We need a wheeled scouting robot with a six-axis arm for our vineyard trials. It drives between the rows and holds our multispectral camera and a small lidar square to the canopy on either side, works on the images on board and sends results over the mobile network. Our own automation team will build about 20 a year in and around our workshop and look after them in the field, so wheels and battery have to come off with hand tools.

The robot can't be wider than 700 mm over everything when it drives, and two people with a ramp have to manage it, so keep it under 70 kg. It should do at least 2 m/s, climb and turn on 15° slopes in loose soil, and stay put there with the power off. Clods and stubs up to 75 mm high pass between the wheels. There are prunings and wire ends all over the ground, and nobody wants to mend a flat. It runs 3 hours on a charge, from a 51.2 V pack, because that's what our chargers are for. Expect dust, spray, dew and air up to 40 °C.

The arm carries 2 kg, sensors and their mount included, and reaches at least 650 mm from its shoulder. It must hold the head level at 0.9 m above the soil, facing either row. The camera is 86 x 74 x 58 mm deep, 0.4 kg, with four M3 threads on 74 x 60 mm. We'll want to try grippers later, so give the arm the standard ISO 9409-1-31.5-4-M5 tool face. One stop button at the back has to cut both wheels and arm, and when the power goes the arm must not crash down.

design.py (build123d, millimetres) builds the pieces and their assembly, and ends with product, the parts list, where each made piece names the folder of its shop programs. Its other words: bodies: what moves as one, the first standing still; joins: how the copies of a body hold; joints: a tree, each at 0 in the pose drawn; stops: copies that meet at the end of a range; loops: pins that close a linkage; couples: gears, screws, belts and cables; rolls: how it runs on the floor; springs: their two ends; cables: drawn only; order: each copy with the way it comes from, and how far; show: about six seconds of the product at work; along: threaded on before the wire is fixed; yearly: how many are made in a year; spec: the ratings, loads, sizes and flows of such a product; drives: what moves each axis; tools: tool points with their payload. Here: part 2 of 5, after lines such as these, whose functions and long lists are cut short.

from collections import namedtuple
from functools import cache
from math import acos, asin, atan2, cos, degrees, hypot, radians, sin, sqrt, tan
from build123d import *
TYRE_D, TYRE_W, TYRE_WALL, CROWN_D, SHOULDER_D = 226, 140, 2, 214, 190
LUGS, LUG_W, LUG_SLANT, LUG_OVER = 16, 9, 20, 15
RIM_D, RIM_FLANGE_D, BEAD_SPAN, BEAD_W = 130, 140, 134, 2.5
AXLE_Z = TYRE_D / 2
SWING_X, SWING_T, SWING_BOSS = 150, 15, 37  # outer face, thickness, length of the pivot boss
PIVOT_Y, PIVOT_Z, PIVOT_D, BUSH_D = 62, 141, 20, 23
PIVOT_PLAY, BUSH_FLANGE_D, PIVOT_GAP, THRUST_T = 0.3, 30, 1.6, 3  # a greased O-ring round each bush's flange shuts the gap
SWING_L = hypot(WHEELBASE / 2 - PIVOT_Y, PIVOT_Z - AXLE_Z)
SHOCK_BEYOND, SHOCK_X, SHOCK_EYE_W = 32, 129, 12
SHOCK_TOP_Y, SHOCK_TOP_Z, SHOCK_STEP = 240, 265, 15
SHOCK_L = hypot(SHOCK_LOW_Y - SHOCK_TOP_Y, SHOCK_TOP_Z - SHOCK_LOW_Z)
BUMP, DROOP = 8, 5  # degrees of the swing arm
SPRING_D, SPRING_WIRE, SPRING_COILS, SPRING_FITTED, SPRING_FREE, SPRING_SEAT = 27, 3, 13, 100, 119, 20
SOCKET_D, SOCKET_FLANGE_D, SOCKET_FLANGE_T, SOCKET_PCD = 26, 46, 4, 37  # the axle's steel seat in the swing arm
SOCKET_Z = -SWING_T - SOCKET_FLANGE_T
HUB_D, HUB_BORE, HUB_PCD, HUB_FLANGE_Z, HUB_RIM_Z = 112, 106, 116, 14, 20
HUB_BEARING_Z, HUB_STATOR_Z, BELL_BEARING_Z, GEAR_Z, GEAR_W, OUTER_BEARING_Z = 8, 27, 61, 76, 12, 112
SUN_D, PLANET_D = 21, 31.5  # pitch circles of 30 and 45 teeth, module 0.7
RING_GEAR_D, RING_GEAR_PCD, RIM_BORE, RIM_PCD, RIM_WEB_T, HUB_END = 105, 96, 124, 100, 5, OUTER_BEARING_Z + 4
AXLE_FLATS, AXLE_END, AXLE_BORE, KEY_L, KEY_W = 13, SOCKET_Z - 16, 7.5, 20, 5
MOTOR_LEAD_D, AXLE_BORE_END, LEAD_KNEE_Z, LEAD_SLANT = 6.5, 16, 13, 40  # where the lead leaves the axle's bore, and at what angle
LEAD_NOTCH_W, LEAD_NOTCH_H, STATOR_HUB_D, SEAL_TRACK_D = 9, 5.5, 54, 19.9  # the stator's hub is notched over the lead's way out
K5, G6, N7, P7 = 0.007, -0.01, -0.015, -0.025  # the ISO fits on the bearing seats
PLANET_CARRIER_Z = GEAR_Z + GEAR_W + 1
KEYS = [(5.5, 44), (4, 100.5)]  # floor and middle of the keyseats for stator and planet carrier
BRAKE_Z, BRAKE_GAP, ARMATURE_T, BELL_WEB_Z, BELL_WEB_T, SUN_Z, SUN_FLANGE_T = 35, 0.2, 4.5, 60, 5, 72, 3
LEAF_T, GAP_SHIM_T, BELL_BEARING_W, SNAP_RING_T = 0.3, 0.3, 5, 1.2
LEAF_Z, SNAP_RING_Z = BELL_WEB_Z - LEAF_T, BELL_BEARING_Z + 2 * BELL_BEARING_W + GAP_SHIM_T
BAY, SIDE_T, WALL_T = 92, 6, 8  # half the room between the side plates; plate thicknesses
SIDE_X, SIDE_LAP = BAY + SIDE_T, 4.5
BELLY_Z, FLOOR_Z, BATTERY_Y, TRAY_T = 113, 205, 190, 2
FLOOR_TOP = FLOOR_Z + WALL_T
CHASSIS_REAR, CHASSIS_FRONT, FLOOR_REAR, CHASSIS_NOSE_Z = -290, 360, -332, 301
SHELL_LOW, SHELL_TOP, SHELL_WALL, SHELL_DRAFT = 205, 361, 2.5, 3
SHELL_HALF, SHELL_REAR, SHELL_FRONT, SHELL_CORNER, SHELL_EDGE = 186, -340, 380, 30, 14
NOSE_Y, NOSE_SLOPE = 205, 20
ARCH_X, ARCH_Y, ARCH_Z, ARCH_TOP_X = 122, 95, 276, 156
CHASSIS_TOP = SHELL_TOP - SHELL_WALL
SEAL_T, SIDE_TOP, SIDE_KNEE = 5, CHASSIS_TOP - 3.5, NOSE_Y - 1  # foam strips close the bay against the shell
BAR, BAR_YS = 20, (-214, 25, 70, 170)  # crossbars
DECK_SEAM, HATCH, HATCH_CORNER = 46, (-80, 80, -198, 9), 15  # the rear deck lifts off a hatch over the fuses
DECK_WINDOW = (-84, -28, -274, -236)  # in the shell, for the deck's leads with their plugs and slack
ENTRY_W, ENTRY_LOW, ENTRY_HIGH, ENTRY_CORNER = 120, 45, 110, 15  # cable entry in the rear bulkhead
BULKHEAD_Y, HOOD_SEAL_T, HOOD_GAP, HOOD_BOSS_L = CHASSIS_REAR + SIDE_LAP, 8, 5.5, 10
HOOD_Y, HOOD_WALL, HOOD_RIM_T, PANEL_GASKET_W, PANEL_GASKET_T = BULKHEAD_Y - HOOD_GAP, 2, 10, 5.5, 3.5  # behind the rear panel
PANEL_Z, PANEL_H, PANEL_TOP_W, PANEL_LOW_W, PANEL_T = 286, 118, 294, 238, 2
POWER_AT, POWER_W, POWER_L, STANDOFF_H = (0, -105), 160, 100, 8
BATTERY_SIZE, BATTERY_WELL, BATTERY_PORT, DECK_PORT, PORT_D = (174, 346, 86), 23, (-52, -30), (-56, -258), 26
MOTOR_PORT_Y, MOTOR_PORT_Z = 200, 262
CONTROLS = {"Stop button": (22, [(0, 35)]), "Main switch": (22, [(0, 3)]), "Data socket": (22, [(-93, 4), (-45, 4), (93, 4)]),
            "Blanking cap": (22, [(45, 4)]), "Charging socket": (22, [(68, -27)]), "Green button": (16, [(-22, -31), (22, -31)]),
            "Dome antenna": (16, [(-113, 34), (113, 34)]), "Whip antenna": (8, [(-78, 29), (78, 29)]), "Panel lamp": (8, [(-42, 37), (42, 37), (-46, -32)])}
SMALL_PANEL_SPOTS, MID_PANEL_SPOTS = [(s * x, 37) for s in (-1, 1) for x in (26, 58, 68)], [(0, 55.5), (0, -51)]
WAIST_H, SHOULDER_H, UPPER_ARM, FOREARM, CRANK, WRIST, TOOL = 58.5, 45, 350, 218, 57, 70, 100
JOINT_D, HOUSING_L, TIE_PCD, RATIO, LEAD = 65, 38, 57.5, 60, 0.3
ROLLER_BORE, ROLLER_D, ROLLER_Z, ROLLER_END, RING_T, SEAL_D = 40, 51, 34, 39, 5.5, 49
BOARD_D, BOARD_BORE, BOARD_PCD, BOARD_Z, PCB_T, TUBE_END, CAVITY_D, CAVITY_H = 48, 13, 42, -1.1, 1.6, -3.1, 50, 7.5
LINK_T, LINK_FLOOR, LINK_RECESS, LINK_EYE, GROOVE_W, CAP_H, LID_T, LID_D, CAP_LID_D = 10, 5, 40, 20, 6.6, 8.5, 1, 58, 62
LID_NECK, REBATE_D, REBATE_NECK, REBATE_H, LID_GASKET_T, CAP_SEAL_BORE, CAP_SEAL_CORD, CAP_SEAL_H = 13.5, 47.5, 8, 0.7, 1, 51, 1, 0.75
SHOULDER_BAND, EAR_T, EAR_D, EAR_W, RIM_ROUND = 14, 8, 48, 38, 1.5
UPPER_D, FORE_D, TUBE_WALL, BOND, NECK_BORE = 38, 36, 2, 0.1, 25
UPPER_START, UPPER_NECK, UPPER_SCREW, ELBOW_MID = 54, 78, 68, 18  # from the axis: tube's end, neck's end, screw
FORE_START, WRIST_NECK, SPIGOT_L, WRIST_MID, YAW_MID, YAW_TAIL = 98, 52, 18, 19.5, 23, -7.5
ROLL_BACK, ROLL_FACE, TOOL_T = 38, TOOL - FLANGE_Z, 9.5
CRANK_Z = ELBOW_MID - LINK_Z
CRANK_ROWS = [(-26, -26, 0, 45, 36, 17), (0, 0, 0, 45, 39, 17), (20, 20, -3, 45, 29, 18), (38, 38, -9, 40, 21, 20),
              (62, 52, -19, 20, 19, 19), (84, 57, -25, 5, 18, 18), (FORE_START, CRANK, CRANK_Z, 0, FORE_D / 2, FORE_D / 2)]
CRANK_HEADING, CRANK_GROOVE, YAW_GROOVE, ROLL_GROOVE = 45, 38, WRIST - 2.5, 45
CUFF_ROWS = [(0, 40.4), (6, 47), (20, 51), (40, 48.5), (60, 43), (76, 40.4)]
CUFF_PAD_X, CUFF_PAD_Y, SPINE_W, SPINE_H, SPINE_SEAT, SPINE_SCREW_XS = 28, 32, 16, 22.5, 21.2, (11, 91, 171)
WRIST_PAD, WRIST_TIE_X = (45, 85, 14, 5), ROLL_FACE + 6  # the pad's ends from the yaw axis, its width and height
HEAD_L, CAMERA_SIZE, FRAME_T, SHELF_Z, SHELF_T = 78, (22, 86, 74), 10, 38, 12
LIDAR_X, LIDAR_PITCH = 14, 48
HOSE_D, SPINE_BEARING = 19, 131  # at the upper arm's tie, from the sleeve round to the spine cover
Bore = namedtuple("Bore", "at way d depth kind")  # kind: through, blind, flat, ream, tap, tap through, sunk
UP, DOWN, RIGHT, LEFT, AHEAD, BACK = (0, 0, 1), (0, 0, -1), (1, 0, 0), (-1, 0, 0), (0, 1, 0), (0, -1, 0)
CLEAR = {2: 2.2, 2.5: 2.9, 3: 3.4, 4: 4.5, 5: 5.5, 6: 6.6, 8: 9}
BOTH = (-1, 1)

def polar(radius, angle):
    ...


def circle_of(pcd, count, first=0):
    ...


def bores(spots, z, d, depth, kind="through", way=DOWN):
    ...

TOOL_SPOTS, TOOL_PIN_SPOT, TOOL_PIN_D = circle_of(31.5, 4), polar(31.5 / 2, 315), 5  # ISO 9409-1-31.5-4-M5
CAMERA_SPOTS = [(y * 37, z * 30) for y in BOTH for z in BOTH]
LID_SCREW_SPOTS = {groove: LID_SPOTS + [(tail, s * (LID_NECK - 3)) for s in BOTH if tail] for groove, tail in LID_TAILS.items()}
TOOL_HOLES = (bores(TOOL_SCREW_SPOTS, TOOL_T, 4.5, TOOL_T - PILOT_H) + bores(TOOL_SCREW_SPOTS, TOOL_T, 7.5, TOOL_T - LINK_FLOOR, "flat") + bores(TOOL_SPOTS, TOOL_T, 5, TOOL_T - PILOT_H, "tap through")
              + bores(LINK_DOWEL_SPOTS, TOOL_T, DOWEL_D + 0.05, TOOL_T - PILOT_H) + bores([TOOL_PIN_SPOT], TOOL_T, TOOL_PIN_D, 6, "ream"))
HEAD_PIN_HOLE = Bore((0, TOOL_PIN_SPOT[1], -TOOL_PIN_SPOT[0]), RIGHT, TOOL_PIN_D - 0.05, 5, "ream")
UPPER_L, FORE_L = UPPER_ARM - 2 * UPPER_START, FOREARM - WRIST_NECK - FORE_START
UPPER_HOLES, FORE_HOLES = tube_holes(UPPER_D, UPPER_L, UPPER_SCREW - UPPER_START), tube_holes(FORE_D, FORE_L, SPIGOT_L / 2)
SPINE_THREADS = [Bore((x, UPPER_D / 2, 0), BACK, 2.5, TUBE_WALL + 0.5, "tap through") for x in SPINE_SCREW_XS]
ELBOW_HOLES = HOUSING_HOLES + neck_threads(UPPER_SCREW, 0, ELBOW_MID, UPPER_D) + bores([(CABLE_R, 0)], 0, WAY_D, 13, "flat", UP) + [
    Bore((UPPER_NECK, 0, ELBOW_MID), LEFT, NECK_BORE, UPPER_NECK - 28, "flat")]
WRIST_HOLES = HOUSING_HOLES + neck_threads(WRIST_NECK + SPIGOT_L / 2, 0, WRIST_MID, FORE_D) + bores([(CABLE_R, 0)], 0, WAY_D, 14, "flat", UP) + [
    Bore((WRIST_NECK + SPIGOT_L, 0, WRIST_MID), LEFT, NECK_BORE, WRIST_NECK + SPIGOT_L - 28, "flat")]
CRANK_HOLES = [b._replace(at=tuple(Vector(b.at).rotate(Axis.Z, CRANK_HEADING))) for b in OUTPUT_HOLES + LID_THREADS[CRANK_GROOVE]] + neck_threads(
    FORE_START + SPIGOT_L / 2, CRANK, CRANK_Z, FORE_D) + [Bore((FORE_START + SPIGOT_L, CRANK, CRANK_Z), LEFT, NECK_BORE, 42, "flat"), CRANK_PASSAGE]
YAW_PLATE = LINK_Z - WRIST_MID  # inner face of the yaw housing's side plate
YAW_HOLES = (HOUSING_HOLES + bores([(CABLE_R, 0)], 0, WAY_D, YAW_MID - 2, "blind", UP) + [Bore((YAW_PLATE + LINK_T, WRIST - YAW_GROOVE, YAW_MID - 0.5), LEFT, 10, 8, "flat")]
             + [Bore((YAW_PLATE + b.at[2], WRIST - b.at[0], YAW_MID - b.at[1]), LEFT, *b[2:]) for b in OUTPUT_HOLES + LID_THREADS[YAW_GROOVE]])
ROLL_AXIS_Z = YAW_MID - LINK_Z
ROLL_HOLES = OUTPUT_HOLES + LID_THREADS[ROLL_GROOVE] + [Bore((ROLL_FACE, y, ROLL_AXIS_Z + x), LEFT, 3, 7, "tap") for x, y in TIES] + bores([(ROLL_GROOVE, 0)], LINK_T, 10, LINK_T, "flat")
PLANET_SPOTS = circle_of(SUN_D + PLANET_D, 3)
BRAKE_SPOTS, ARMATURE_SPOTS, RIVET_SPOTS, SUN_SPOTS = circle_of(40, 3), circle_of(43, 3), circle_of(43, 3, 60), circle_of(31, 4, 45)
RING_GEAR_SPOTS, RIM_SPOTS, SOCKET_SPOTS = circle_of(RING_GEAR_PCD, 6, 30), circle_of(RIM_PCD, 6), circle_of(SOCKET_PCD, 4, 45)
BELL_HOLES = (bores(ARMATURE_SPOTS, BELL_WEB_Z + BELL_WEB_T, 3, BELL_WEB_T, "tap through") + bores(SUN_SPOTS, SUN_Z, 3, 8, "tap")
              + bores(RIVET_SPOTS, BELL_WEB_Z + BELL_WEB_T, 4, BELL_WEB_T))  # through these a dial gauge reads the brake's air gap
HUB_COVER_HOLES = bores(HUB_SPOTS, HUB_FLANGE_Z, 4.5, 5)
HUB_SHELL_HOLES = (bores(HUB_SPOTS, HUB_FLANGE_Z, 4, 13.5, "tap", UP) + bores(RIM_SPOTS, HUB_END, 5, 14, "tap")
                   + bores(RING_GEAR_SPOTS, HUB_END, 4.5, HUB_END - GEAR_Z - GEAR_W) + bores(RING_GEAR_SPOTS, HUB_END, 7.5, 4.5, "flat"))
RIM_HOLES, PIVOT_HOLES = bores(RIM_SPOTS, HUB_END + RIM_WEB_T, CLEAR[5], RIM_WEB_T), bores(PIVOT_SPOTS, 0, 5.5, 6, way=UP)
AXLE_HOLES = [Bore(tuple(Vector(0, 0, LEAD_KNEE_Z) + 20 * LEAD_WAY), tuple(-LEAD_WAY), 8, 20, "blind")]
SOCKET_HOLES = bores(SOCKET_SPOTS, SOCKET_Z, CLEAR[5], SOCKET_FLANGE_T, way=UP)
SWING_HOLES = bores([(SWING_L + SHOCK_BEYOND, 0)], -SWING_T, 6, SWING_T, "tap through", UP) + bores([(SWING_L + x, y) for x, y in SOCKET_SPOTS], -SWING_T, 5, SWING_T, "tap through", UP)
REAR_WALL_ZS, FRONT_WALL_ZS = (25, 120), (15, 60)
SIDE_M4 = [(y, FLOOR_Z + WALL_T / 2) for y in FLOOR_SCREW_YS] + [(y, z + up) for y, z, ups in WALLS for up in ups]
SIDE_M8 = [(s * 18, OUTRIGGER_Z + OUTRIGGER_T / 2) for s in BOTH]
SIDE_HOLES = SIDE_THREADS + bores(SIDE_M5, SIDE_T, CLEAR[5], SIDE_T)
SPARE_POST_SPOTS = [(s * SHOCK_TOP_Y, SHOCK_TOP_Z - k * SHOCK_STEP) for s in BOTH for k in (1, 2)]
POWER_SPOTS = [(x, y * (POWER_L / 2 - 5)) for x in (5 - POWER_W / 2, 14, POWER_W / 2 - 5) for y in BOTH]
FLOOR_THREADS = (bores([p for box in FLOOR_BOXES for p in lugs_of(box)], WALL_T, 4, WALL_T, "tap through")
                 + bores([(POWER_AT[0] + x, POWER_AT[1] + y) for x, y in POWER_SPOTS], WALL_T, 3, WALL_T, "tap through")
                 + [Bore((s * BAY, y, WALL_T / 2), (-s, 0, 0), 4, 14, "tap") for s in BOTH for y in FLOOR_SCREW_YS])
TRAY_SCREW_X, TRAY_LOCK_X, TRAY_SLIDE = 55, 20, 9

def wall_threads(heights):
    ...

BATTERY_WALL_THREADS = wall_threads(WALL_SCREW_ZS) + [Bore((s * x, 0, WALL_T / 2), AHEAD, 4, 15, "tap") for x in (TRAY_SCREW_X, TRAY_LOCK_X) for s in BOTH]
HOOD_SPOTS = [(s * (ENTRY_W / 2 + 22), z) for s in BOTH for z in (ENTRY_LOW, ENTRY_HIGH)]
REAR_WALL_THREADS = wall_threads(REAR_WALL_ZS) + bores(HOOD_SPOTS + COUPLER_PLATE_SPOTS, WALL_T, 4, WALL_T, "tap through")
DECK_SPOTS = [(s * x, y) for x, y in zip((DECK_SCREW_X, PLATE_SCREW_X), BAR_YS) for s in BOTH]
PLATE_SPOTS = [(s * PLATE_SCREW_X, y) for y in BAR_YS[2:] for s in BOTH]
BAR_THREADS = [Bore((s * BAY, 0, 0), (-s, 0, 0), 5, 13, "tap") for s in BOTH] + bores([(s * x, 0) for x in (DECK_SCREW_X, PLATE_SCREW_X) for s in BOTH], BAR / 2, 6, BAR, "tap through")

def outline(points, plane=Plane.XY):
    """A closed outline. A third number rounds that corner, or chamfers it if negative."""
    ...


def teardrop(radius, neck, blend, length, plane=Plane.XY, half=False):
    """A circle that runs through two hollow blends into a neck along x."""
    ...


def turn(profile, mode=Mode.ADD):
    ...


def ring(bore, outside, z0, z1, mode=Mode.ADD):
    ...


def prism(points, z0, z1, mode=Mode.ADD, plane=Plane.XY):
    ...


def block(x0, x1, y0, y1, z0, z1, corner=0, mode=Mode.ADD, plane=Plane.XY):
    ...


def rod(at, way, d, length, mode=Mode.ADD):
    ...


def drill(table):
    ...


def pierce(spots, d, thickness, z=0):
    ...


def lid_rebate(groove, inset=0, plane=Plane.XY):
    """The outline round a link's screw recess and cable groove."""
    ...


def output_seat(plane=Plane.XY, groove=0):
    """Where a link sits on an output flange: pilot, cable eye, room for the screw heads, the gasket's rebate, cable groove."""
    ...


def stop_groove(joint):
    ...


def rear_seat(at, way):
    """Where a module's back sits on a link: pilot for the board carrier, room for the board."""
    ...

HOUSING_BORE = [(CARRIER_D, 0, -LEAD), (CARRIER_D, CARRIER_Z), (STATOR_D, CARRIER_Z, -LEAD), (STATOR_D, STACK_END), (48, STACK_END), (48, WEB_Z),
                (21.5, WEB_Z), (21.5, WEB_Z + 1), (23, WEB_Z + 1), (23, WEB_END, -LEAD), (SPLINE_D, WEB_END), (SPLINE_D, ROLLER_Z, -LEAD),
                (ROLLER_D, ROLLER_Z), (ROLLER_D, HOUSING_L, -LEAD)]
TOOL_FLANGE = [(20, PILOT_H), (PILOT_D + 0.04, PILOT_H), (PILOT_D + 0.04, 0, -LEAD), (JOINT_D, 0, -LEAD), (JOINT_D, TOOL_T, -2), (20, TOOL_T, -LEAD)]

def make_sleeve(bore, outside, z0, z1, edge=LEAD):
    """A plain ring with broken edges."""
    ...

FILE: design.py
def necked_barrel(mid, neck, length):
    """A joint housing that flares into a round neck along x."""
    extrude(teardrop(JOINT_D / 2, neck + 0.5, 40, length + 1), HOUSING_L, dir=UP)
    ball = hypot(JOINT_D / 2, ROLLER_END - mid) + 0.5
    revolve(teardrop(ball, neck, 30, length, Plane.XY.offset(mid), half=True), Axis((0, 0, mid), RIGHT), mode=Mode.INTERSECT)
    rod((0, 0, 0), UP, 54, HOUSING_L, Mode.SUBTRACT)
    turn(HOUSING_BORE + [(56, HOUSING_L), (56, 0)])


def make_elbow_housing():
    with BuildPart() as p:
        necked_barrel(ELBOW_MID, UPPER_D / 2 - TUBE_WALL - BOND, UPPER_NECK)
        drill(ELBOW_HOLES)
    return p.part


def make_wrist_housing():
    with BuildPart() as p:
        necked_barrel(WRIST_MID, FORE_D / 2, WRIST_NECK)
        rod((WRIST_NECK, 0, WRIST_MID), RIGHT, FORE_D - 2 * (TUBE_WALL + BOND), SPIGOT_L)
        drill(WRIST_HOLES)
    return p.part


def make_forearm_crank():
    with BuildPart() as p:
        for x, y, z, heading, wide, high in CRANK_ROWS:
            with BuildSketch(Plane((x, y, z), x_dir=(*polar(1, heading + 90), 0), z_dir=(*polar(1, heading), 0))):
                with BuildLine():
                    Spline([(wide * u, high * v) for u, v in circle_of(2, 16, 30)], periodic=True)
                make_face()
        loft()
        with BuildSketch(Plane.XY.offset(LINK_T).rotated((0, 0, CRANK_HEADING))):
            Circle(JOINT_D / 2)
            Polygon((0, -JOINT_D / 2), (50, -JOINT_D / 2), (150, -110), (150, JOINT_D / 2), (0, JOINT_D / 2), align=None)
        extrude(amount=-70, mode=Mode.INTERSECT)
        with BuildSketch():  # room for the elbow housing and the folded upper arm
            Circle(JOINT_D / 2 + 0.8)
            Polygon((-60, -60), (120, -60), (120, 27), (9, 27), (-60, 96), align=None)
        extrude(amount=-60, mode=Mode.SUBTRACT)
        rod((FORE_START - 1, CRANK, CRANK_Z), RIGHT, FORE_D - 2 * (TUBE_WALL + BOND), SPIGOT_L + 1)
        output_seat(Plane.XY.rotated((0, 0, CRANK_HEADING)), CRANK_GROOVE)
        drill(CRANK_HOLES)
    return p.part


YAW_SIDE = Plane((YAW_PLATE, WRIST, YAW_MID), x_dir=BACK, z_dir=RIGHT)


def make_yaw_housing():
    """The yaw joint's barrel, in one piece with the plate that the pitch joint drives."""
    outer, tail = YAW_PLATE + LINK_T, YAW_TAIL
    tangent = degrees(atan2(tail, outer) - acos((JOINT_D / 2 - 0.02) / hypot(outer, tail)))
    with BuildPart() as side_form:
        with BuildSketch(YAW_SIDE.offset(LINK_T)) as side:
            Circle(JOINT_D / 2)
            with Locations((0, YAW_MID)):
                Rectangle(WRIST + 40, HOUSING_L, align=(Align.MIN, Align.MAX))
            fillet([v for v in side.vertices() if 10 < v.X < 32], 10)
        extrude(amount=-80)
        fillet(side_form.edges().group_by(Axis.X)[-1], RIM_ROUND)
    with BuildPart() as p:
        with BuildSketch(Plane.XY.offset(YAW_MID)) as plan:
            Circle(JOINT_D / 2)
            Polygon(polar(JOINT_D / 2 - 0.02, tangent), (outer, tail), (outer, WRIST + 40), (YAW_PLATE, WRIST + 40), (YAW_PLATE, 0), align=None)
            fillet(plan.vertices().sort_by_distance((YAW_PLATE, 21, 0))[0], 7)
        extrude(amount=40, both=True)
        add(side_form.part, mode=Mode.INTERSECT)
        rod((0, 0, 0), UP, 54, HOUSING_L, Mode.SUBTRACT)
        turn(HOUSING_BORE + [(56, HOUSING_L), (56, 0)])
        output_seat(YAW_SIDE, YAW_GROOVE)
        drill(YAW_HOLES)
    return p.part


def make_roll_bracket():
    with BuildPart() as p:
        with BuildSketch(Plane.YZ.offset(ROLL_BACK)) as face:
            with Locations((0, ROLL_AXIS_Z)):
                Circle(JOINT_D / 2)
            with Locations((0, LINK_T)):
                Rectangle(52, 30, align=(Align.CENTER, Align.MAX))
                Rectangle(52, 30, align=(Align.CENTER, Align.MIN), mode=Mode.SUBTRACT)
            fillet([v for v in face.vertices() if -3 < v.Y < 0], 8)
        extrude(amount=ROLL_FACE - ROLL_BACK)
        prism([(ROLL_BACK, -26), (ROLL_BACK + 8, -34), (ROLL_FACE, -34), (ROLL_FACE, 34), (ROLL_BACK + 8, 34), (ROLL_BACK, 26)], -60, LINK_T, Mode.INTERSECT)
        extrude(teardrop(JOINT_D / 2, 26, 20, ROLL_BACK + 1), LINK_T, dir=UP)
        rear_seat((ROLL_FACE, 0, ROLL_AXIS_Z), LEFT)
        rod((ROLL_FACE, 0, ROLL_AXIS_Z), LEFT, 44, 13, Mode.SUBTRACT)
        output_seat(groove=ROLL_GROOVE)
        stop_groove("yaw")
        drill(ROLL_HOLES)
    return p.part


def make_tool_flange():
    with BuildPart() as p:
        turn(TOOL_FLANGE)
        stop_groove("twist")
        drill(TOOL_HOLES)
    return p.part


def make_link_cover(groove):
    """Closes a link's screw recess and cable groove."""
    with BuildPart() as p:
        if groove:
            extrude(teardrop(LID_D / 2, LID_NECK, 12, groove + REBATE_NECK + 0.5), LID_T, dir=UP)
            fillet(p.edges().filter_by(Axis.Z).group_by(Axis.X)[-1], 9)
        else:
            rod((0, 0, 0), UP, LID_D, LID_T)
        pierce(LID_SCREW_SPOTS[groove], CLEAR[2.5], LID_T)
    return p.part


def make_yoke_cover():
    return make_link_cover(0)


def make_elbow_cover():
    return make_link_cover(CRANK_GROOVE)


def make_pitch_cover():
    return make_link_cover(YAW_GROOVE)


def make_yaw_cover():
    return make_link_cover(ROLL_GROOVE)


def make_link_gasket(groove):
    with BuildPart() as p:
        with BuildSketch():
            add(lid_rebate(groove, 0.25))
            Circle(LINK_RECESS / 2, mode=Mode.SUBTRACT)
            if groove:
                SlotCenterPoint((groove / 2, 0), (groove, 0), GROOVE_W, mode=Mode.SUBTRACT)
        extrude(amount=LID_GASKET_T)
    return p.part


def make_yoke_gasket():
    return make_link_gasket(0)


def make_elbow_gasket():
    return make_link_gasket(CRANK_GROOVE)


def make_pitch_gasket():
    return make_link_gasket(YAW_GROOVE)


def make_yaw_gasket():
    return make_link_gasket(ROLL_GROOVE)


def make_arm_tube(d, length, table):
    with BuildPart() as p:
        with BuildSketch(Plane.YZ):
            Circle(d / 2)
            Circle(d / 2 - TUBE_WALL, mode=Mode.SUBTRACT)
        extrude(amount=length)
        drill(table)
    return p.part


def make_upper_arm_tube():
    return make_arm_tube(UPPER_D, UPPER_L, UPPER_HOLES + SPINE_THREADS)


def make_forearm_tube():
    return make_arm_tube(FORE_D, FORE_L, FORE_HOLES)


def make_arm_cuff():
    """The swelling at each end of the upper arm, with a seat for the pad that the folded arm lies on."""
    with BuildPart() as p:
        with BuildSketch():
            with BuildLine():
                skin = Spline([(x, d / 2) for x, d in CUFF_ROWS])
                Polyline(skin @ 1, (CUFF_ROWS[-1][0], 0), (0, 0), skin @ 0)
            make_face()
        revolve(axis=Axis.X)
        for out, along, wide in ((15, 50, 32), (33.4, 34, 24)):
            with BuildSketch(Plane.XZ.offset(out)):
                with Locations((CUFF_PAD_X, 0)):
                    RectangleRounded(along, wide, 7)
        loft()
        block(CUFF_PAD_X - 11, CUFF_PAD_X + 11, -6, 6, CUFF_PAD_Y, CUFF_PAD_Y + 3, 3, Mode.SUBTRACT, Plane.XZ)
        block(14, 42, -9, 9, 10, 30, 4, Mode.SUBTRACT, Plane.XZ)
        rod((-1, 0, 0), RIGHT, UPPER_D + 0.3, 80, Mode.SUBTRACT)
        block(-1, 80, 0, 30, -SPINE_W / 2 - 0.4, SPINE_W / 2 + 0.4, mode=Mode.SUBTRACT)
        pierce([(UPPER_SCREW - UPPER_START, 0)], 6.5, 60, -30)
    return p.part


def make_spine_cover():
    """The long cover on the back of the upper arm."""
    with BuildPart() as p:
        prism([(10, -SPINE_W / 2), (SPINE_H, -SPINE_W / 2, 4), (SPINE_H, SPINE_W / 2, 4), (10, SPINE_W / 2)], 0, UPPER_L, plane=Plane.YZ)
        rod((0, 0, 0), RIGHT, UPPER_D, UPPER_L, Mode.SUBTRACT)
        drill([Bore((x, SPINE_H, 0), BACK, d, depth, "flat") for x in SPINE_SCREW_XS for d, depth in ((CLEAR[2.5], 6), (5.4, SPINE_H - SPINE_SEAT))])
    return p.part


def make_wrist_pad():
    """As it lies stuck under the roll joint, over the cable tie."""
    start, end, width, height = WRIST_PAD
    with BuildPart() as p:
        block(start, end, -width / 2, width / 2, -JOINT_D / 2 - height, ROLL_AXIS_Z - LINK_T - LID_T, 3)
        rod((ROLL_FACE, 0, 0), RIGHT, JOINT_D, HOUSING_L, Mode.SUBTRACT)
        rod((WRIST_TIE_X - 2, 0, 0), RIGHT, JOINT_D + 2.2, 4, Mode.SUBTRACT)
    return p.part


def make_cable_tie(d, gap):
    """Round a link of diameter d and the sleeve, whose centre lies gap away."""
    with BuildPart() as p:
        with BuildSketch():
            for grow, mode in ((1, Mode.ADD), (0, Mode.SUBTRACT)):
                big, small = d / 2 + grow, HOSE_D / 2 + 2 + grow
                u, v = polar(1, degrees(acos((big - small) / gap)))
                with BuildLine():
                    ThreePointArc((big * u, big * v), (-big, 0), (big * u, -big * v))
                    ThreePointArc((gap + small * u, small * v), (gap + small, 0), (gap + small * u, -small * v))
                    for s in BOTH:
                        Line((big * u, s * big * v), (gap + small * u, s * small * v))
                make_face(mode=mode)
        extrude(amount=1.8, both=True)
        block(-3, 3, -d / 2 - 5, -d / 2 - 0.5, -3, 3)
    return p.part


def make_upper_arm_tie():
    """It passes over the spine cover."""
    over = Plane.XY.rotated((0, 0, SPINE_BEARING))
    with BuildPart() as p:
        add(make_cable_tie(UPPER_D, UPPER_TIE_GAP))
        for grow, mode in ((1, Mode.ADD), (0, Mode.SUBTRACT)):
            x, y = polar(UPPER_D / 2 + 0.8 * grow, 55)
            prism([(x - 1 + grow, -y), (SPINE_H + grow, -SPINE_W / 2 - grow / 2), (SPINE_H + grow, SPINE_W / 2 + grow / 2), (x - 1 + grow, y)], -1.8, 1.8, mode, over)
        pierce([(0, 0)], UPPER_D, 4, -2)
    return p.part


# ---------------------------------------------------------------- sensor head: x along the tool, z up
def make_head_bracket():
    rows = [(0, 58), (18, 68), (40, 72), (HEAD_L - 4, 66)]
    with BuildPart() as p:
        for wall, start, mode in ((0, 0, Mode.ADD), (3, 5, Mode.SUBTRACT)):
            with BuildSketch():
                with BuildLine():
                    skin = Spline([(max(x, start), d / 2 - wall) for x, d in rows])
                    Polyline(skin @ 1, (rows[-1][0], 0), (start, 0), skin @ 0)
                make_face()
            revolve(axis=Axis.X, mode=mode)
        block(-43, 43, -36, 36, HEAD_L - 4, HEAD_L, 6, plane=Plane.YZ)
        rod((HEAD_L - 4, 0, 0), RIGHT, rows[-1][1] - 8, 4, Mode.SUBTRACT)
        rod((0, 0, 0), LEFT, 19.7, 3)  # pilot in the tool flange's 20 H7
        drill([Bore((0, y, z), RIGHT, CLEAR[5], 5, "through") for y, z in TOOL_SPOTS] + [Bore((HEAD_L, y, z), LEFT, CLEAR[3], 4, "through") for y, z in CAMERA_SPOTS])
        drill([HEAD_PIN_HOLE])
    return p.part


def make_camera_frame():
    with BuildPart() as p:
        block(-44, 44, -38, SHELF_Z + 5, 0, FRAME_T, 4, plane=Plane.YZ)
        block(-28, 28, -24, 24, 0, FRAME_T, 8, Mode.SUBTRACT, Plane.YZ)
        block(LIDAR_X - 29, LIDAR_X + 29, -30, 30, SHELF_Z, SHELF_Z + SHELF_T, 4)
        drill([Bore((0, y, z), RIGHT, CLEAR[3], FRAME_T, "through") for y, z in CAMERA_SPOTS])
        pierce([(LIDAR_X + s * LIDAR_PITCH / 2, s * LIDAR_PITCH / 2) for s in BOTH], 4, 7, SHELF_Z + SHELF_T - 7)
    return p.part


def make_camera():
    t, w, h = CAMERA_SIZE
    with BuildPart() as p:
        block(-w / 2, w / 2, -h / 2, h / 2, 0, t, 5, plane=Plane.YZ)
        block(10, 19, 3, 30, w / 2 - 3, w / 2, 2, Mode.SUBTRACT, Plane.XZ)  # the bay of its card and sockets
        for z, d in ((-14, 3.5), (-26, 5.5)):  # screw heads
            rod((14, -w / 2, z), BACK, d, 1.2)
            rod((14, -w / 2, z), BACK, d / 2, 1.2, Mode.SUBTRACT)
        drill([Bore((0, y, z), RIGHT, 3, 8, "tap") for y, z in CAMERA_SPOTS])
    return p.part


def make_lens_block():
    t, w, h = CAMERA_SIZE
    with BuildPart() as p:
        block(-w / 2, w / 2, -h / 2, h / 2, t, t + 4, 5, plane=Plane.YZ)
        block(-34, 34, -33, 33, t + 4, t + 33, 8, plane=Plane.YZ)
        block(-39, 39, -14, 14, t + 4, t + 26, 4, plane=Plane.YZ)
        for y in (-20, 0, 20):
            for z in (-14, 14):
                rod((t + 33, y, z), RIGHT, 16, 3)
                rod((t + 36, y, z), LEFT, 11, 5, Mode.SUBTRACT)
    return p.part


def make_lidar_base():
    with BuildPart() as p:
        block(-29, 29, -29, 29, 0, 4, 4)
        block(-23, 23, -23, 23, 4, 22, 9)
        pierce([(s * LIDAR_PITCH / 2, s * LIDAR_PITCH / 2) for s in BOTH], CLEAR[3], 4)
    return p.part


def make_round(profile):
    """A bought piece that is round."""
    with BuildPart() as p:
        turn(profile)
    return p.part


LIDAR_WINDOW = [(0, 22), (43, 22), (42.5, 29), (41, 29), (41, 30), (42.5, 30), (42, 38), (39, 39), (38, 45), (36.5, 45), (36.5, 46), (38, 46), (37, 53, 2), (0, 53)]

# ---------------------------------------------------------------- wheel and suspension
# The wheel bearings' inner rings stand still under their load, and slide on; only the turning outer rings are pressed
AXLE = [(AXLE_BORE, AXLE_END), (12, AXLE_END, -0.8), (12, SOCKET_Z + 0.5), (16, SOCKET_Z + 0.5, -0.5), (16, 0), (SEAL_TRACK_D, 0, -0.5), (SEAL_TRACK_D, HUB_BEARING_Z - 1),
        (20 + G6, HUB_BEARING_Z - 0.5), (20 + G6, HUB_BEARING_Z + 9), (24, HUB_BEARING_Z + 9), (24, HUB_BEARING_Z + 12), (21, HUB_BEARING_Z + 12), (21, HUB_STATOR_Z),
        (17.03, HUB_STATOR_Z), (17.03, BELL_BEARING_Z - GAP_SHIM_T, -LEAD), (15 + G6, BELL_BEARING_Z - GAP_SHIM_T), (15 + G6, PLANET_CARRIER_Z),
        (14.03, PLANET_CARRIER_Z), (14.03, OUTER_BEARING_Z, -LEAD), (12 + G6, OUTER_BEARING_Z), (12 + G6, OUTER_BEARING_Z + 10, -0.8), (2.9, OUTER_BEARING_Z + 10),
        (0, OUTER_BEARING_Z + 7.5), (0, AXLE_BORE_END), (AXLE_BORE, AXLE_BORE_END)]
AXLE_RELIEF = (10.6, SOCKET_Z - 1.5, SOCKET_Z + 0.5)  # behind the M12 x 1 thread: root diameter and flanks
SNAP_GROOVE = (14.4, SNAP_RING_Z, SNAP_RING_Z + SNAP_RING_T + 0.05)
AXLE_SOCKET = [(12, SOCKET_Z), (SOCKET_FLANGE_D, SOCKET_Z, -LEAD), (SOCKET_FLANGE_D, -SWING_T), (SOCKET_D - 0.04, -SWING_T), (SOCKET_D - 0.04, 0, -0.5), (12, 0)]
HUB_COVER = [(30, 2, -0.5), (50, 2), (103, 7), (107, 9), (132, 9, -1), (132, HUB_FLANGE_Z), (HUB_BORE - 0.05, HUB_FLANGE_Z), (HUB_BORE - 0.05, 19.5, -0.5), (98, 19.5),
             (98, HUB_BEARING_Z + 9), (37 + P7, HUB_BEARING_Z + 9, -0.5), (37 + P7, HUB_BEARING_Z), (33, HUB_BEARING_Z), (33, 7.5), (30, 7.5)]
O_GROOVE = (103.7, 15.5, 17.6)  # root diameter and flanks, for a 1.5 cord
HUB_FLOOR_Z = OUTER_BEARING_Z + 11.5
HUB_SHELL = [(HUB_BORE, HUB_FLANGE_Z, -0.8), (RIM_FLANGE_D, HUB_FLANGE_Z, -1), (RIM_FLANGE_D, HUB_RIM_Z), (RIM_BORE - 0.1, HUB_RIM_Z), (RIM_BORE - 0.1, HUB_RIM_Z + 10, -1),
             (HUB_D, HUB_RIM_Z + 10), (HUB_D, HUB_END, -1), (44, HUB_END), (44, HUB_FLOOR_Z + 3.5, -2), (0, HUB_FLOOR_Z + 3.5), (0, HUB_FLOOR_Z), (27, HUB_FLOOR_Z),
             (27, OUTER_BEARING_Z + 10.2), (32 + P7, OUTER_BEARING_Z + 10.2), (32 + P7, OUTER_BEARING_Z, -0.5), (85, OUTER_BEARING_Z), (85, OUTER_BEARING_Z - 4), (88, OUTER_BEARING_Z - 4),
             (88, GEAR_Z + GEAR_W), (RING_GEAR_D + 0.04, GEAR_Z + GEAR_W), (RING_GEAR_D + 0.04, GEAR_Z - 1), (HUB_BORE, GEAR_Z - 2)]
ROTOR_BELL = [(94, 42, -0.5), (99, 42), (99, BELL_WEB_Z + BELL_WEB_T, -1), (38, BELL_WEB_Z + BELL_WEB_T), (38, SUN_Z), (24 + N7, SUN_Z, -LEAD), (24 + N7, BELL_BEARING_Z), (22, BELL_BEARING_Z),
              (22, BELL_WEB_Z), (88, BELL_WEB_Z), (88, 56), (94, 56)]
RIM_START, RIM_END = HUB_RIM_Z + 0.3, HUB_RIM_Z + BEAD_SPAN  # it is centred on the shell's spigot and bears on its web only
RIM = [(RIM_BORE, RIM_START, -0.5), (RIM_D, RIM_START, -LEAD), (RIM_D, RIM_END), (RIM_FLANGE_D, RIM_END), (RIM_FLANGE_D, RIM_END + 3, -1), (RIM_BORE, RIM_END + 3, -1),
       (RIM_BORE, HUB_END + RIM_WEB_T), (88, HUB_END + RIM_WEB_T), (88, HUB_END), (RIM_BORE, HUB_END)]
THRUST_Z, JOURNAL_END = SWING_X - SWING_BOSS - SIDE_X - PIVOT_GAP - THRUST_T, SWING_X - SIDE_X + PIVOT_GAP
JOURNAL_D, JOURNAL_Z = PIVOT_D - PIVOT_PLAY, THRUST_Z + THRUST_T - 0.3

PIVOT_PIN = [(0, -4), (11.8, -4, -0.5), (11.8, 0), (52, 0), (52, 6, -0.5), (28, 6), (28, THRUST_Z), (20.9, THRUST_Z), (20.9, JOURNAL_Z, -LEAD), (JOURNAL_D, JOURNAL_Z),
             (JOURNAL_D, JOURNAL_END, -0.8), (0, JOURNAL_END)]
PIVOT_THREAD = Bore((0, 0, JOURNAL_END), DOWN, 8, 20, "tap")
POST_L = SHOCK_X - SHOCK_EYE_W / 2 - SIDE_X
SHOCK_POST = [(0, 0), (20, 0, -0.5), (20, 8), (14, POST_L), (0, POST_L)]
SHOCK_POST_THREAD = Bore((0, 0, POST_L), DOWN, 6, POST_L, "tap through")


def make_axle():
    with BuildPart() as p:
        turn(AXLE)
        for root, *flanks in (AXLE_RELIEF, SNAP_GROOVE):
            ring(root, root + 2, *flanks, Mode.SUBTRACT)
        for s in BOTH:
            block(-10, 10, s * AXLE_FLATS / 2, s * 10, SOCKET_Z, 0, mode=Mode.SUBTRACT)
        for floor, z in KEYS:  # DIN 6885 keyseats
            with BuildSketch(Plane.XZ.offset(-floor)), Locations((0, z)):
                SlotOverall(KEY_L, KEY_W, rotation=90)
            extrude(amount=-4, mode=Mode.SUBTRACT)
        drill(AXLE_HOLES)
    return p.part


def make_axle_socket():
    """Takes the axle's flats, shoulder and nut on steel; its flange hands torque and tilt on to the swing arm."""
    with BuildPart() as p:
        turn(AXLE_SOCKET)
        block(-8.05, 8.05, -AXLE_FLATS / 2 - 0.02, AXLE_FLATS / 2 + 0.02, SOCKET_Z, 0, 3.2, Mode.SUBTRACT)
        drill(SOCKET_HOLES)
    return p.part


def make_key():
    with BuildPart() as p:
        with BuildSketch(Plane.XZ):
            SlotOverall(KEY_L, KEY_W, rotation=90)
        extrude(amount=-KEY_W)
    return p.part


def make_hub_cover():
    with BuildPart() as p:
        turn(HUB_COVER)
        ring(O_GROOVE[0], HUB_BORE + 1, *O_GROOVE[1:], Mode.SUBTRACT)
        drill(HUB_COVER_HOLES)
    return p.part


def make_hub_shell():
    with BuildPart() as p:
        turn(HUB_SHELL)
        drill(HUB_SHELL_HOLES)
    return p.part


def make_rotor_bell():
    with BuildPart() as p:
        turn(ROTOR_BELL)
        drill(BELL_HOLES)
    return p.part


def make_rim():
    with BuildPart() as p:
        turn(RIM)
        drill(RIM_HOLES)
    return p.part


def tyre_section(crown_d, shoulder_d, inside=False):
    """The section of the tyre, or of the room inside it, from the rim outward."""
    inset = TYRE_WALL * inside
    bead, side, edge = BEAD_SPAN / 2 - BEAD_W * inside, TYRE_W / 2 - inset, shoulder_d / 2 - inset
    with BuildSketch(Plane.XZ) as sketch:
        with BuildLine():
            wall = [(RIM_D / 2, bead), (RIM_FLANGE_D / 2 + 1, bead), (RIM_FLANGE_D / 2 + 10, side), (edge, side)]
            Polyline(*[(r, -z) for r, z in wall[::-1]], *wall)
            ThreePointArc((edge, side), (crown_d / 2 - inset, 0), (edge, -side))
        make_face()
        fillet(sketch.vertices().group_by(Axis.X)[-1], 16 - inset)
    return sketch.sketch


def tyre_lug(side):
    """One bar of the chevron, from the shoulder to past the middle, before it is crowned."""
    rise = tan(radians(LUG_SLANT))
    end, half = TYRE_W / 2 - 1, LUG_W / 2
    corners = [(-LUG_OVER, -half / 3), (0, -half), (end, -half), (end, half), (0, half), (-LUG_OVER, half / 3)]
    with BuildPart() as p:
        prism([(u - rise * (z - end / 2), side * z) for z, u in corners], RIM_FLANGE_D / 2 + 12, TYRE_D / 2 + 2, plane=Plane.YZ)
    return p.part


@cache
def tyre_outside():
    with BuildPart() as p:
        for side in BOTH:
            lug = tyre_lug(side)
            with PolarLocations(0, LUGS, start_angle=(side + 1) * 90 / LUGS - 6.5):
                add(lug)
        revolve(tyre_section(TYRE_D, SHOULDER_D + 12), Axis.Z, mode=Mode.INTERSECT)
        revolve(tyre_section(CROWN_D, SHOULDER_D), Axis.Z)
    return p.part


def make_tyre_core():
    """A foam ring that is folded into the tyre, so that it can't go flat"""
    with BuildPart() as p:
        revolve(tyre_section(CROWN_D, SHOULDER_D, inside=True), Axis.Z)
    return p.part


def make_tyre():
    with BuildPart() as p:
        add(tyre_outside())
        revolve(tyre_section(CROWN_D, SHOULDER_D, inside=True), Axis.Z, mode=Mode.SUBTRACT)
    return p.part


def keyway(floor, z0, z1):
    block(-KEY_W / 2, KEY_W / 2, 0, floor + KEY_W + 0.3, z0, z1, mode=Mode.SUBTRACT)


def make_hub_stator():
    z = HUB_STATOR_Z
    with BuildPart() as p:
        turn([(17, z), (STATOR_HUB_D, z), (STATOR_HUB_D, z + 4), (84, z + 4), (84, z + 28), (STATOR_HUB_D, z + 28), (STATOR_HUB_D, BRAKE_Z), (28, BRAKE_Z), (28, z + 32), (17, z + 32)])
        with Locations((0, 0, z + 16)), PolarLocations(34, 18):
            Box(11, 8, 32)
        keyway(KEYS[0][0], z, z + 32)
        block(-LEAD_NOTCH_W / 2, LEAD_NOTCH_W / 2, z - LEAD_NOTCH_H, z + LEAD_NOTCH_H, -STATOR_HUB_D / 2 - 1, 0, 3, Mode.SUBTRACT, Plane.XZ)
        pierce(BRAKE_SPOTS, CLEAR[3], BRAKE_Z - z, z)
    return p.part


def make_brake_magnet():
    with BuildPart() as p:
        ring(28.1, 52, BRAKE_Z, LEAF_Z - ARMATURE_T - BRAKE_GAP)
        pierce(BRAKE_SPOTS, 3, 8, BRAKE_Z)
    return p.part


def make_brake_armature():
    """It hangs on the leaf spring's rivets; the screws' heads stand free in it."""
    with BuildPart() as p:
        ring(30, 52, LEAF_Z - ARMATURE_T, LEAF_Z)
        pierce(ARMATURE_SPOTS, 6, ARMATURE_T, LEAF_Z - ARMATURE_T)
    return p.part


def make_brake_spring():
    """Screwed to the bell at three places and riveted to the armature between them, where it bends across the air gap."""
    with BuildPart() as p:
        ring(34, 52, LEAF_Z, BELL_WEB_Z)
        pierce(ARMATURE_SPOTS, 3.1, LEAF_T, LEAF_Z)
        for x, y in RIVET_SPOTS:
            rod((x, y, BELL_WEB_Z), UP, 3.4, 0.4)
    return p.part


def make_sun_gear():
    """Its flange is screwed to the rotor bell, and its spigot clamps the bell's bearings."""
    top, end = SUN_Z + SUN_FLANGE_T, GEAR_Z + GEAR_W
    with BuildPart() as p:
        turn([(21.5, SUN_Z - 1), (23.96, SUN_Z - 1), (23.96, SUN_Z), (39, SUN_Z), (39, top), (SUN_D, top), (SUN_D, end, -LEAD), (15.5, end), (15.5, SUN_Z + 1), (21.5, SUN_Z + 1)])
        drill(bores(SUN_SPOTS, top, 3, SUN_FLANGE_T, "sunk"))
    return p.part


def make_ring_gear():
    with BuildPart() as p:
        ring(SUN_D + 2 * PLANET_D, RING_GEAR_D, GEAR_Z, GEAR_Z + GEAR_W)
        chamfer(p.edges().filter_by(GeomType.CIRCLE), LEAD)
        pierce(RING_GEAR_SPOTS, 4, GEAR_W, GEAR_Z)
    return p.part


def make_planet_carrier():
    """Pressed onto the axle against a shoulder; the fit carries the torque, and the key backs it."""
    z = PLANET_CARRIER_Z
    with BuildPart() as p:
        turn([(14, z), (70, z), (70, z + 5), (28, z + 5), (28, OUTER_BEARING_Z - 1), (18, OUTER_BEARING_Z - 1), (18, OUTER_BEARING_Z), (14, OUTER_BEARING_Z)])
        keyway(KEYS[1][0], z, OUTER_BEARING_Z)
        for x, y in PLANET_SPOTS:
            rod((x, y, GEAR_Z - 1), UP, 10, GEAR_W + 2)
            for collar in (GEAR_Z - 1.1, GEAR_Z + GEAR_W + 0.1):
                rod((x, y, collar), UP, 12, 1)
    return p.part


def make_snap_ring():
    with BuildPart() as p:
        ring(SNAP_GROOVE[0], 17.8, SNAP_RING_Z, SNAP_RING_Z + SNAP_RING_T)
        block(-1, 1, 0, 10, *SNAP_GROOVE[1:], mode=Mode.SUBTRACT)
    return p.part


def make_encoder_head():
    with BuildPart() as p:
        block(-7, 7, -26, -18, 19.5, HUB_STATOR_Z, 1)
    return p.part


def make_swing_arm():
    tip = SWING_L + SHOCK_BEYOND
    with BuildPart() as p:
        prism([(0, -17), (SWING_L + 8, -16, 30), (tip + 9, -8, 7), (tip + 9, 8, 7), (SWING_L + 8, 16, 30), (0, 17)], -SWING_T, 0)
        rod((0, 0, 0), DOWN, 38, SWING_BOSS)
        rod((SWING_L, 0, 0), DOWN, SOCKET_FLANGE_D + 2, SWING_T)
        fillet([e for e in p.edges().filter_by(Axis.Z) if 5 < e.center().X < 12 or 17 < abs(e.center().X - SWING_L) < 22], 8)
        turn([(0, 0), (BUSH_D + 1, 0), (BUSH_D, -0.5), (BUSH_D, 0.5 - SWING_BOSS), (BUSH_D + 1, -SWING_BOSS), (0, -SWING_BOSS)], Mode.SUBTRACT)
        rod((SWING_L, 0, 0), DOWN, SOCKET_D, SWING_T, Mode.SUBTRACT)
        drill(SWING_HOLES)
    return p.part


def make_pivot_pin():
    with BuildPart() as p:
        turn(PIVOT_PIN)
        drill(PIVOT_HOLES + [PIVOT_THREAD])
    return p.part


def make_shock_post():
    with BuildPart() as p:
        turn(SHOCK_POST)
        drill([SHOCK_POST_THREAD])
    return p.part


def shock_stroke(angle):
    """How far the shock closes when the swing arm rises by this angle."""
    y, z = polar(SWING_L + SHOCK_BEYOND, degrees(asin((AXLE_Z - PIVOT_Z) / SWING_L)) + angle)
    return SHOCK_L - hypot(PIVOT_Y + y - SHOCK_TOP_Y, PIVOT_Z + z - SHOCK_TOP_Z)


RETAINER_Z = SPRING_SEAT + SPRING_FITTED
BUFFER_Z = RETAINER_Z - 10
BARREL_END = BUFFER_Z - shock_stroke(BUMP)


def shock_eye(z):
    rod((-5, 0, z), RIGHT, 16, 10)
    rod((0.1 - SHOCK_EYE_W / 2, 0, z), RIGHT, 12, SHOCK_EYE_W - 0.2)
    rod((-SHOCK_EYE_W / 2, 0, z), RIGHT, 8.06, SHOCK_EYE_W, Mode.SUBTRACT)


def make_shock_body():
    with BuildPart() as p:
        turn([(0, 5), (9, 5), (9, 12), (19, 14), (19, SPRING_SEAT - 4), (29, SPRING_SEAT - 4), (29, SPRING_SEAT), (19, SPRING_SEAT), (19, BARREL_END),
              (8.08, BARREL_END), (8.08, BARREL_END - 10), (15, BARREL_END - 10), (15, SPRING_SEAT - 4), (0, SPRING_SEAT - 4)])
        shock_eye(0)
    return p.part


def make_shock_rod():
    piston = BARREL_END - 10 + shock_stroke(-DROOP)
    with BuildPart() as p:
        turn([(0, piston - 7), (14.92, piston - 7), (14.92, piston), (8, piston), (8, RETAINER_Z + 4), (14, RETAINER_Z + 4), (14, RETAINER_Z + 10), (9, RETAINER_Z + 14),
              (9, SHOCK_L - 5), (0, SHOCK_L - 5)])
        shock_eye(SHOCK_L)
    return p.part


def make_shock_spring():
    return make_sleeve(SPRING_D - 2 * SPRING_WIRE, SPRING_D, 0, SPRING_FITTED, 0)


def make_spring_retainer():
    with BuildPart() as p:
        ring(8, 29, RETAINER_Z, RETAINER_Z + 4)
        block(-4, 4, 0, 15, RETAINER_Z, RETAINER_Z + 4, mode=Mode.SUBTRACT)
    return p.part


# ---------------------------------------------------------------- chassis
def make_side_plate():
    """Drawn flat: x is the rover's y, y its height."""
    box, low = BATTERY_Y + SIDE_LAP, FLOOR_Z - SIDE_LAP
    with BuildPart() as p:
        prism([(CHASSIS_REAR, low, 2), (-box, low, 10), (-box, BELLY_Z, 2), (box, BELLY_Z, 2), (box, low, 10), (CHASSIS_FRONT, low, 2),
               (CHASSIS_FRONT, SIDE_TOP - (CHASSIS_FRONT - SIDE_KNEE) * tan(radians(NOSE_SLOPE)), 6), (SIDE_KNEE, SIDE_TOP, 54), (CHASSIS_REAR, SIDE_TOP, 2)], 0, SIDE_T)
        pierce(SIDE_M4, CLEAR[4], SIDE_T)
        pierce(SIDE_M8, CLEAR[8], SIDE_T)
        pierce([(s * SHOCK_TOP_Y, SHOCK_TOP_Z) for s in BOTH] + SPARE_POST_SPOTS, CLEAR[6], SIDE_T)
        pierce([(s * PIVOT_Y, PIVOT_Z) for s in BOTH] + [(s * MOTOR_PORT_Y, MOTOR_PORT_Z) for s in BOTH], 12, SIDE_T)
        drill(SIDE_HOLES)
    return p.part


def make_side_seal():
    """As it lies on the side plate's top edge."""
    (run, fall), (u, v) = polar(160, -NOSE_SLOPE), polar(SEAL_T, 90 - NOSE_SLOPE)
    with BuildPart() as p:
        prism([(CHASSIS_REAR + 2, SIDE_TOP), (SIDE_KNEE, SIDE_TOP, 54), (SIDE_KNEE + run, SIDE_TOP + fall), (SIDE_KNEE + run + u, SIDE_TOP + fall + v),
               (SIDE_KNEE + SEAL_T * tan(radians(NOSE_SLOPE / 2)), SIDE_TOP + SEAL_T, 54 + SEAL_T), (CHASSIS_REAR + 2, SIDE_TOP + SEAL_T)], 0, SIDE_T)
    return p.part


def make_floor_plate():
    with BuildPart() as p:
        block(-BAY, BAY, FLOOR_REAR, CHASSIS_FRONT, 0, WALL_T, 2)
        pierce([BATTERY_PORT], PORT_D, WALL_T)
        drill(FLOOR_THREADS)
    return p.part


def make_wall(height, table):
    with BuildPart() as p:
        block(-BAY, BAY, 0, height, 0, WALL_T)
        drill(table)
    return p.part


def make_battery_wall():
    return make_wall(FLOOR_Z - BELLY_Z, BATTERY_WALL_THREADS)


def make_front_bulkhead():
    return make_wall(CHASSIS_NOSE_Z - FLOOR_TOP, wall_threads(FRONT_WALL_ZS))


def make_rear_bulkhead():
    with BuildPart() as p:
        add(make_wall(SIDE_TOP - FLOOR_TOP, REAR_WALL_THREADS))
        block(-ENTRY_W / 2, ENTRY_W / 2, ENTRY_LOW, ENTRY_HIGH, 0, WALL_T, ENTRY_CORNER, Mode.SUBTRACT)  # way for the panel's leads
    return p.part


TRAY_HALF, TRAY_LIP, TRAY_LIP_Y, TRAY_RELIEF, TRAY_FOLD = BAY - 0.5, 18, BATTERY_Y - 18, 3, 97  # the lips lean in, and so lead the tray between the side plates
TRAY_SPOTS = [(x * TRAY_SCREW_X, y * (BATTERY_Y - WALL_T / 2)) for y in BOTH for x in BOTH]
TRAY_LOCK_SPOTS = [(s * TRAY_LOCK_X, TRAY_SPOTS[-1][1]) for s in BOTH]


def make_battery_tray():
    """It hangs by slots on four screws, and a blow from ahead only drives it home. Two more screws, in round holes, lock it; with these out it slides forward and comes off."""
    t, root = TRAY_T, TRAY_HALF - 2 * TRAY_T
    tip = Vector(root, 2 * t) + polar(TRAY_LIP, TRAY_FOLD)
    (outer, outer_tip), (inner, inner_tip) = (((root + r * tan(radians(TRAY_FOLD / 2)), 2 * t - r, r), tuple(tip + polar(r, TRAY_FOLD - 90))[:2]) for r in (2 * t, t))
    half = [outer, outer_tip, inner_tip, inner]
    with BuildPart() as p:
        prism(half + [(-x, *rest) for x, *rest in half[::-1]], -TRAY_LIP_Y, TRAY_LIP_Y, plane=Plane.XZ)
        block(TRAY_RELIEF - root, root - TRAY_RELIEF, -BATTERY_Y, BATTERY_Y + 1, 0, t, 2)
        with BuildSketch(), Locations([(x, y - TRAY_SLIDE / 2) for x, y in TRAY_SPOTS]):
            SlotCenterToCenter(TRAY_SLIDE, CLEAR[4], rotation=90)
        extrude(amount=t, mode=Mode.SUBTRACT)
        pierce([(x, y - TRAY_SLIDE) for x, y in TRAY_SPOTS[2:]], 9, t)
        pierce(TRAY_LOCK_SPOTS, CLEAR[4], t)
    return p.part


def make_power_board():
    with BuildPart() as p:
        block(-POWER_W / 2, POWER_W / 2, -POWER_L / 2, POWER_L / 2, 0, PCB_T)
        pierce(POWER_SPOTS, 3.2, PCB_T)
    return p.part


def make_crossbar():
    with BuildPart() as p:
        Box(2 * BAY, BAR, BAR)
        drill(BAR_THREADS)
    return p.part


def hull(inset, low=SHELL_LOW):
    """The body's solid form, taken inset under its skin, down to the height low."""
    lean, slope = tan(radians(SHELL_DRAFT)), tan(radians(NOSE_SLOPE))
    top, step = SHELL_TOP - inset, inset / cos(radians(SHELL_DRAFT))

    def drawn_in(z):
        return step + (z - SHELL_LOW) * lean

    crease = NOSE_Y - inset * tan(radians(NOSE_SLOPE / 2))
    nose_z = (top - slope * (SHELL_FRONT - step + SHELL_LOW * lean - crease)) / (1 - slope * lean)
    with BuildPart() as p:
        prism([(SHELL_REAR + drawn_in(low), low), (SHELL_FRONT - drawn_in(low), low), (SHELL_FRONT - drawn_in(nose_z), nose_z), (crease, top, 60 - inset),
               (SHELL_REAR + drawn_in(top), top)], -200, 200, plane=Plane.YZ)
        prism([(s * (SHELL_HALF - drawn_in(z)), z) for s, z in ((-1, low), (1, low), (1, top + 5), (-1, top + 5))], -400, 400, Mode.INTERSECT, Plane.XZ)
        fillet([e for e in p.edges().filter_by(GeomType.LINE) if abs((e % 0).Z) > 0.9], SHELL_CORNER - inset)
        fillet(p.edges().sort_by_distance((0, SHELL_REAR, top))[0], SHELL_EDGE - inset)
    return p.part


PANEL = Plane((0, SHELL_REAR + (PANEL_Z - SHELL_LOW) * tan(radians(SHELL_DRAFT)), PANEL_Z), x_dir=RIGHT, z_dir=(0, *polar(1, 180 - SHELL_DRAFT)))
PANEL_OUTLINE = [(-PANEL_LOW_W / 2, -PANEL_H / 2, 10), (PANEL_LOW_W / 2, -PANEL_H / 2, 10), (PANEL_TOP_W / 2, PANEL_H / 2, 8), (-PANEL_TOP_W / 2, PANEL_H / 2, 8)]
PANEL_SPOTS = [(s * x, y) for s in BOTH for x, y in ((135, 51), (112, -50))]
CONTROL_HOLES = [(spot, d + 0.3) for d, spots in CONTROLS.values() for spot in spots]
SHELL_HOLES = bores(DECK_SPOTS + PLATE_SPOTS, SHELL_TOP, 15, SHELL_WALL + 0.5) + [
    Bore(tuple(PANEL.from_local_coords(spot)), tuple(-PANEL.z_dir), CLEAR[4], SHELL_WALL + 0.5, "through") for spot in PANEL_SPOTS]
MOUTH, WINDOW_MARGIN = [(102, -46.5, 6), (126, 15, 6), (126, 40, 6), (117, 51, 6)], PANEL_GASKET_W + 0.5


def mouth(margin, plane):
    """The outline of the hood's mouth with a margin. The panel's wired controls go in and out through it."""
    with BuildSketch(plane) as sketch:
        add(outline(MOUTH + [(-x, *rest) for x, *rest in MOUTH[::-1]]))
        if margin:
            offset(amount=margin)
    return sketch.sketch


def wheel_arch(side, end):
    with BuildPart() as p:
        prism([(side * ARCH_X, SHELL_LOW), (side * ARCH_TOP_X, ARCH_Z, 25), (side * 220, ARCH_Z), (side * 220, SHELL_LOW)], -420, 420, plane=Plane.XZ)
        prism([(end * ARCH_Y, SHELL_LOW), (end * (ARCH_Y + 60), ARCH_Z, 50), (end * 400, ARCH_Z), (end * 400, SHELL_LOW)], -230, 230, Mode.INTERSECT, Plane.YZ)
    return p.part


def make_body_shell():
    with BuildPart() as p:
        add(hull(0))
        add(hull(SHELL_WALL, SHELL_LOW - 1), mode=Mode.SUBTRACT)
        add([wheel_arch(side, end) for side in BOTH for end in BOTH], mode=Mode.SUBTRACT)
        for window in (HATCH, DECK_WINDOW):
            block(*window, CHASSIS_TOP - 1, SHELL_TOP + 1, HATCH_CORNER, Mode.SUBTRACT)
        extrude(mouth(WINDOW_MARGIN, PANEL), 2 * SHELL_WALL, dir=AHEAD, both=True, mode=Mode.SUBTRACT)
        drill(SHELL_HOLES)
    return p.part


def make_rear_panel():
    with BuildPart() as p:
        prism(PANEL_OUTLINE, 0, PANEL_T)
        for spot, d in CONTROL_HOLES:  # IEC 60947-5-1 holes
            pierce([spot], d, PANEL_T)
        pierce(PANEL_SPOTS, CLEAR[4], PANEL_T)
        pierce(SMALL_PANEL_SPOTS + MID_PANEL_SPOTS, CLEAR[2.5], PANEL_T)
    return p.part


def make_panel_gasket():
    """Stuck to the panel's back; it lies in the shell's window and presses on the hood's rim"""
    with BuildPart() as p:
        for margin, mode in ((PANEL_GASKET_W, Mode.ADD), (0, Mode.SUBTRACT)):
            extrude(mouth(margin, Plane.XY), PANEL_GASKET_T, dir=UP, mode=mode)
        pierce(MID_PANEL_SPOTS, CLEAR[2.5], PANEL_GASKET_T)
    return p.part


def entry_window(margin, y0, y1, mode=Mode.ADD):
    """The outline of the cable entry with a margin, from y0 forward to y1."""
    block(-ENTRY_W / 2 - margin, ENTRY_W / 2 + margin, FLOOR_TOP + ENTRY_LOW - margin, FLOOR_TOP + ENTRY_HIGH + margin, -y1, -y0, ENTRY_CORNER + margin, mode, Plane.XZ)


def hood_form(inset):
    half = [(101 - inset / 2, inset - 58, 6), (130 - inset, 15, 6), (130 - inset, 41 - inset / 3, 6), (115 - inset / 2, 59 - inset, 6)]
    with BuildPart() as p:
        prism(half + [(-x, *rest) for x, *rest in half[::-1]], -60, -SHELL_WALL, plane=PANEL)
        split(bisect_by=Plane.XZ.offset(inset - HOOD_Y))
    return p.part


def make_panel_hood():
    """Screwed to the bulkhead, it shuts the backs of the controls off from the wheel arches; the panel's screws clamp the shell to its rim"""
    rim = (-SHELL_WALL - HOOD_RIM_T, -SHELL_WALL)
    with BuildPart() as p:
        add(hood_form(0))
        add(hood_form(HOOD_WALL), mode=Mode.SUBTRACT)
        prism(PANEL_OUTLINE, *rim, plane=PANEL)
        extrude(mouth(0, PANEL.offset(rim[0])), HOOD_RIM_T, dir=PANEL.z_dir, mode=Mode.SUBTRACT)
        entry_window(12, HOOD_Y - 3 * HOOD_WALL, HOOD_Y)  # a stiff land for the seal
        for x, z in HOOD_SPOTS:
            block(x - 20 * (x > 0), x + 20 * (x < 0), BULKHEAD_Y - HOOD_BOSS_L, HOOD_Y, FLOOR_TOP + z - 7, FLOOR_TOP + z + 7)
            for d, mode in ((12, Mode.ADD), (CLEAR[4], Mode.SUBTRACT)):
                rod((x, BULKHEAD_Y, FLOOR_TOP + z), BACK, d, HOOD_BOSS_L, mode)
        entry_window(2, HOOD_Y - 3 * HOOD_WALL, HOOD_Y, Mode.SUBTRACT)
        for spots, d, depth in ((PANEL_SPOTS, 5, HOOD_RIM_T), (MID_PANEL_SPOTS, 3.5, 6)):  # for the inserts
            for spot in spots:
                rod(PANEL.from_local_coords((*spot, rim[1])), -PANEL.z_dir, d, depth, Mode.SUBTRACT)
    return p.part


def make_hood_seal():
    with BuildPart() as p:
        entry_window(12, BULKHEAD_Y - HOOD_SEAL_T, BULKHEAD_Y)
        entry_window(2, BULKHEAD_Y - HOOD_SEAL_T, BULKHEAD_Y, Mode.SUBTRACT)
    return p.part
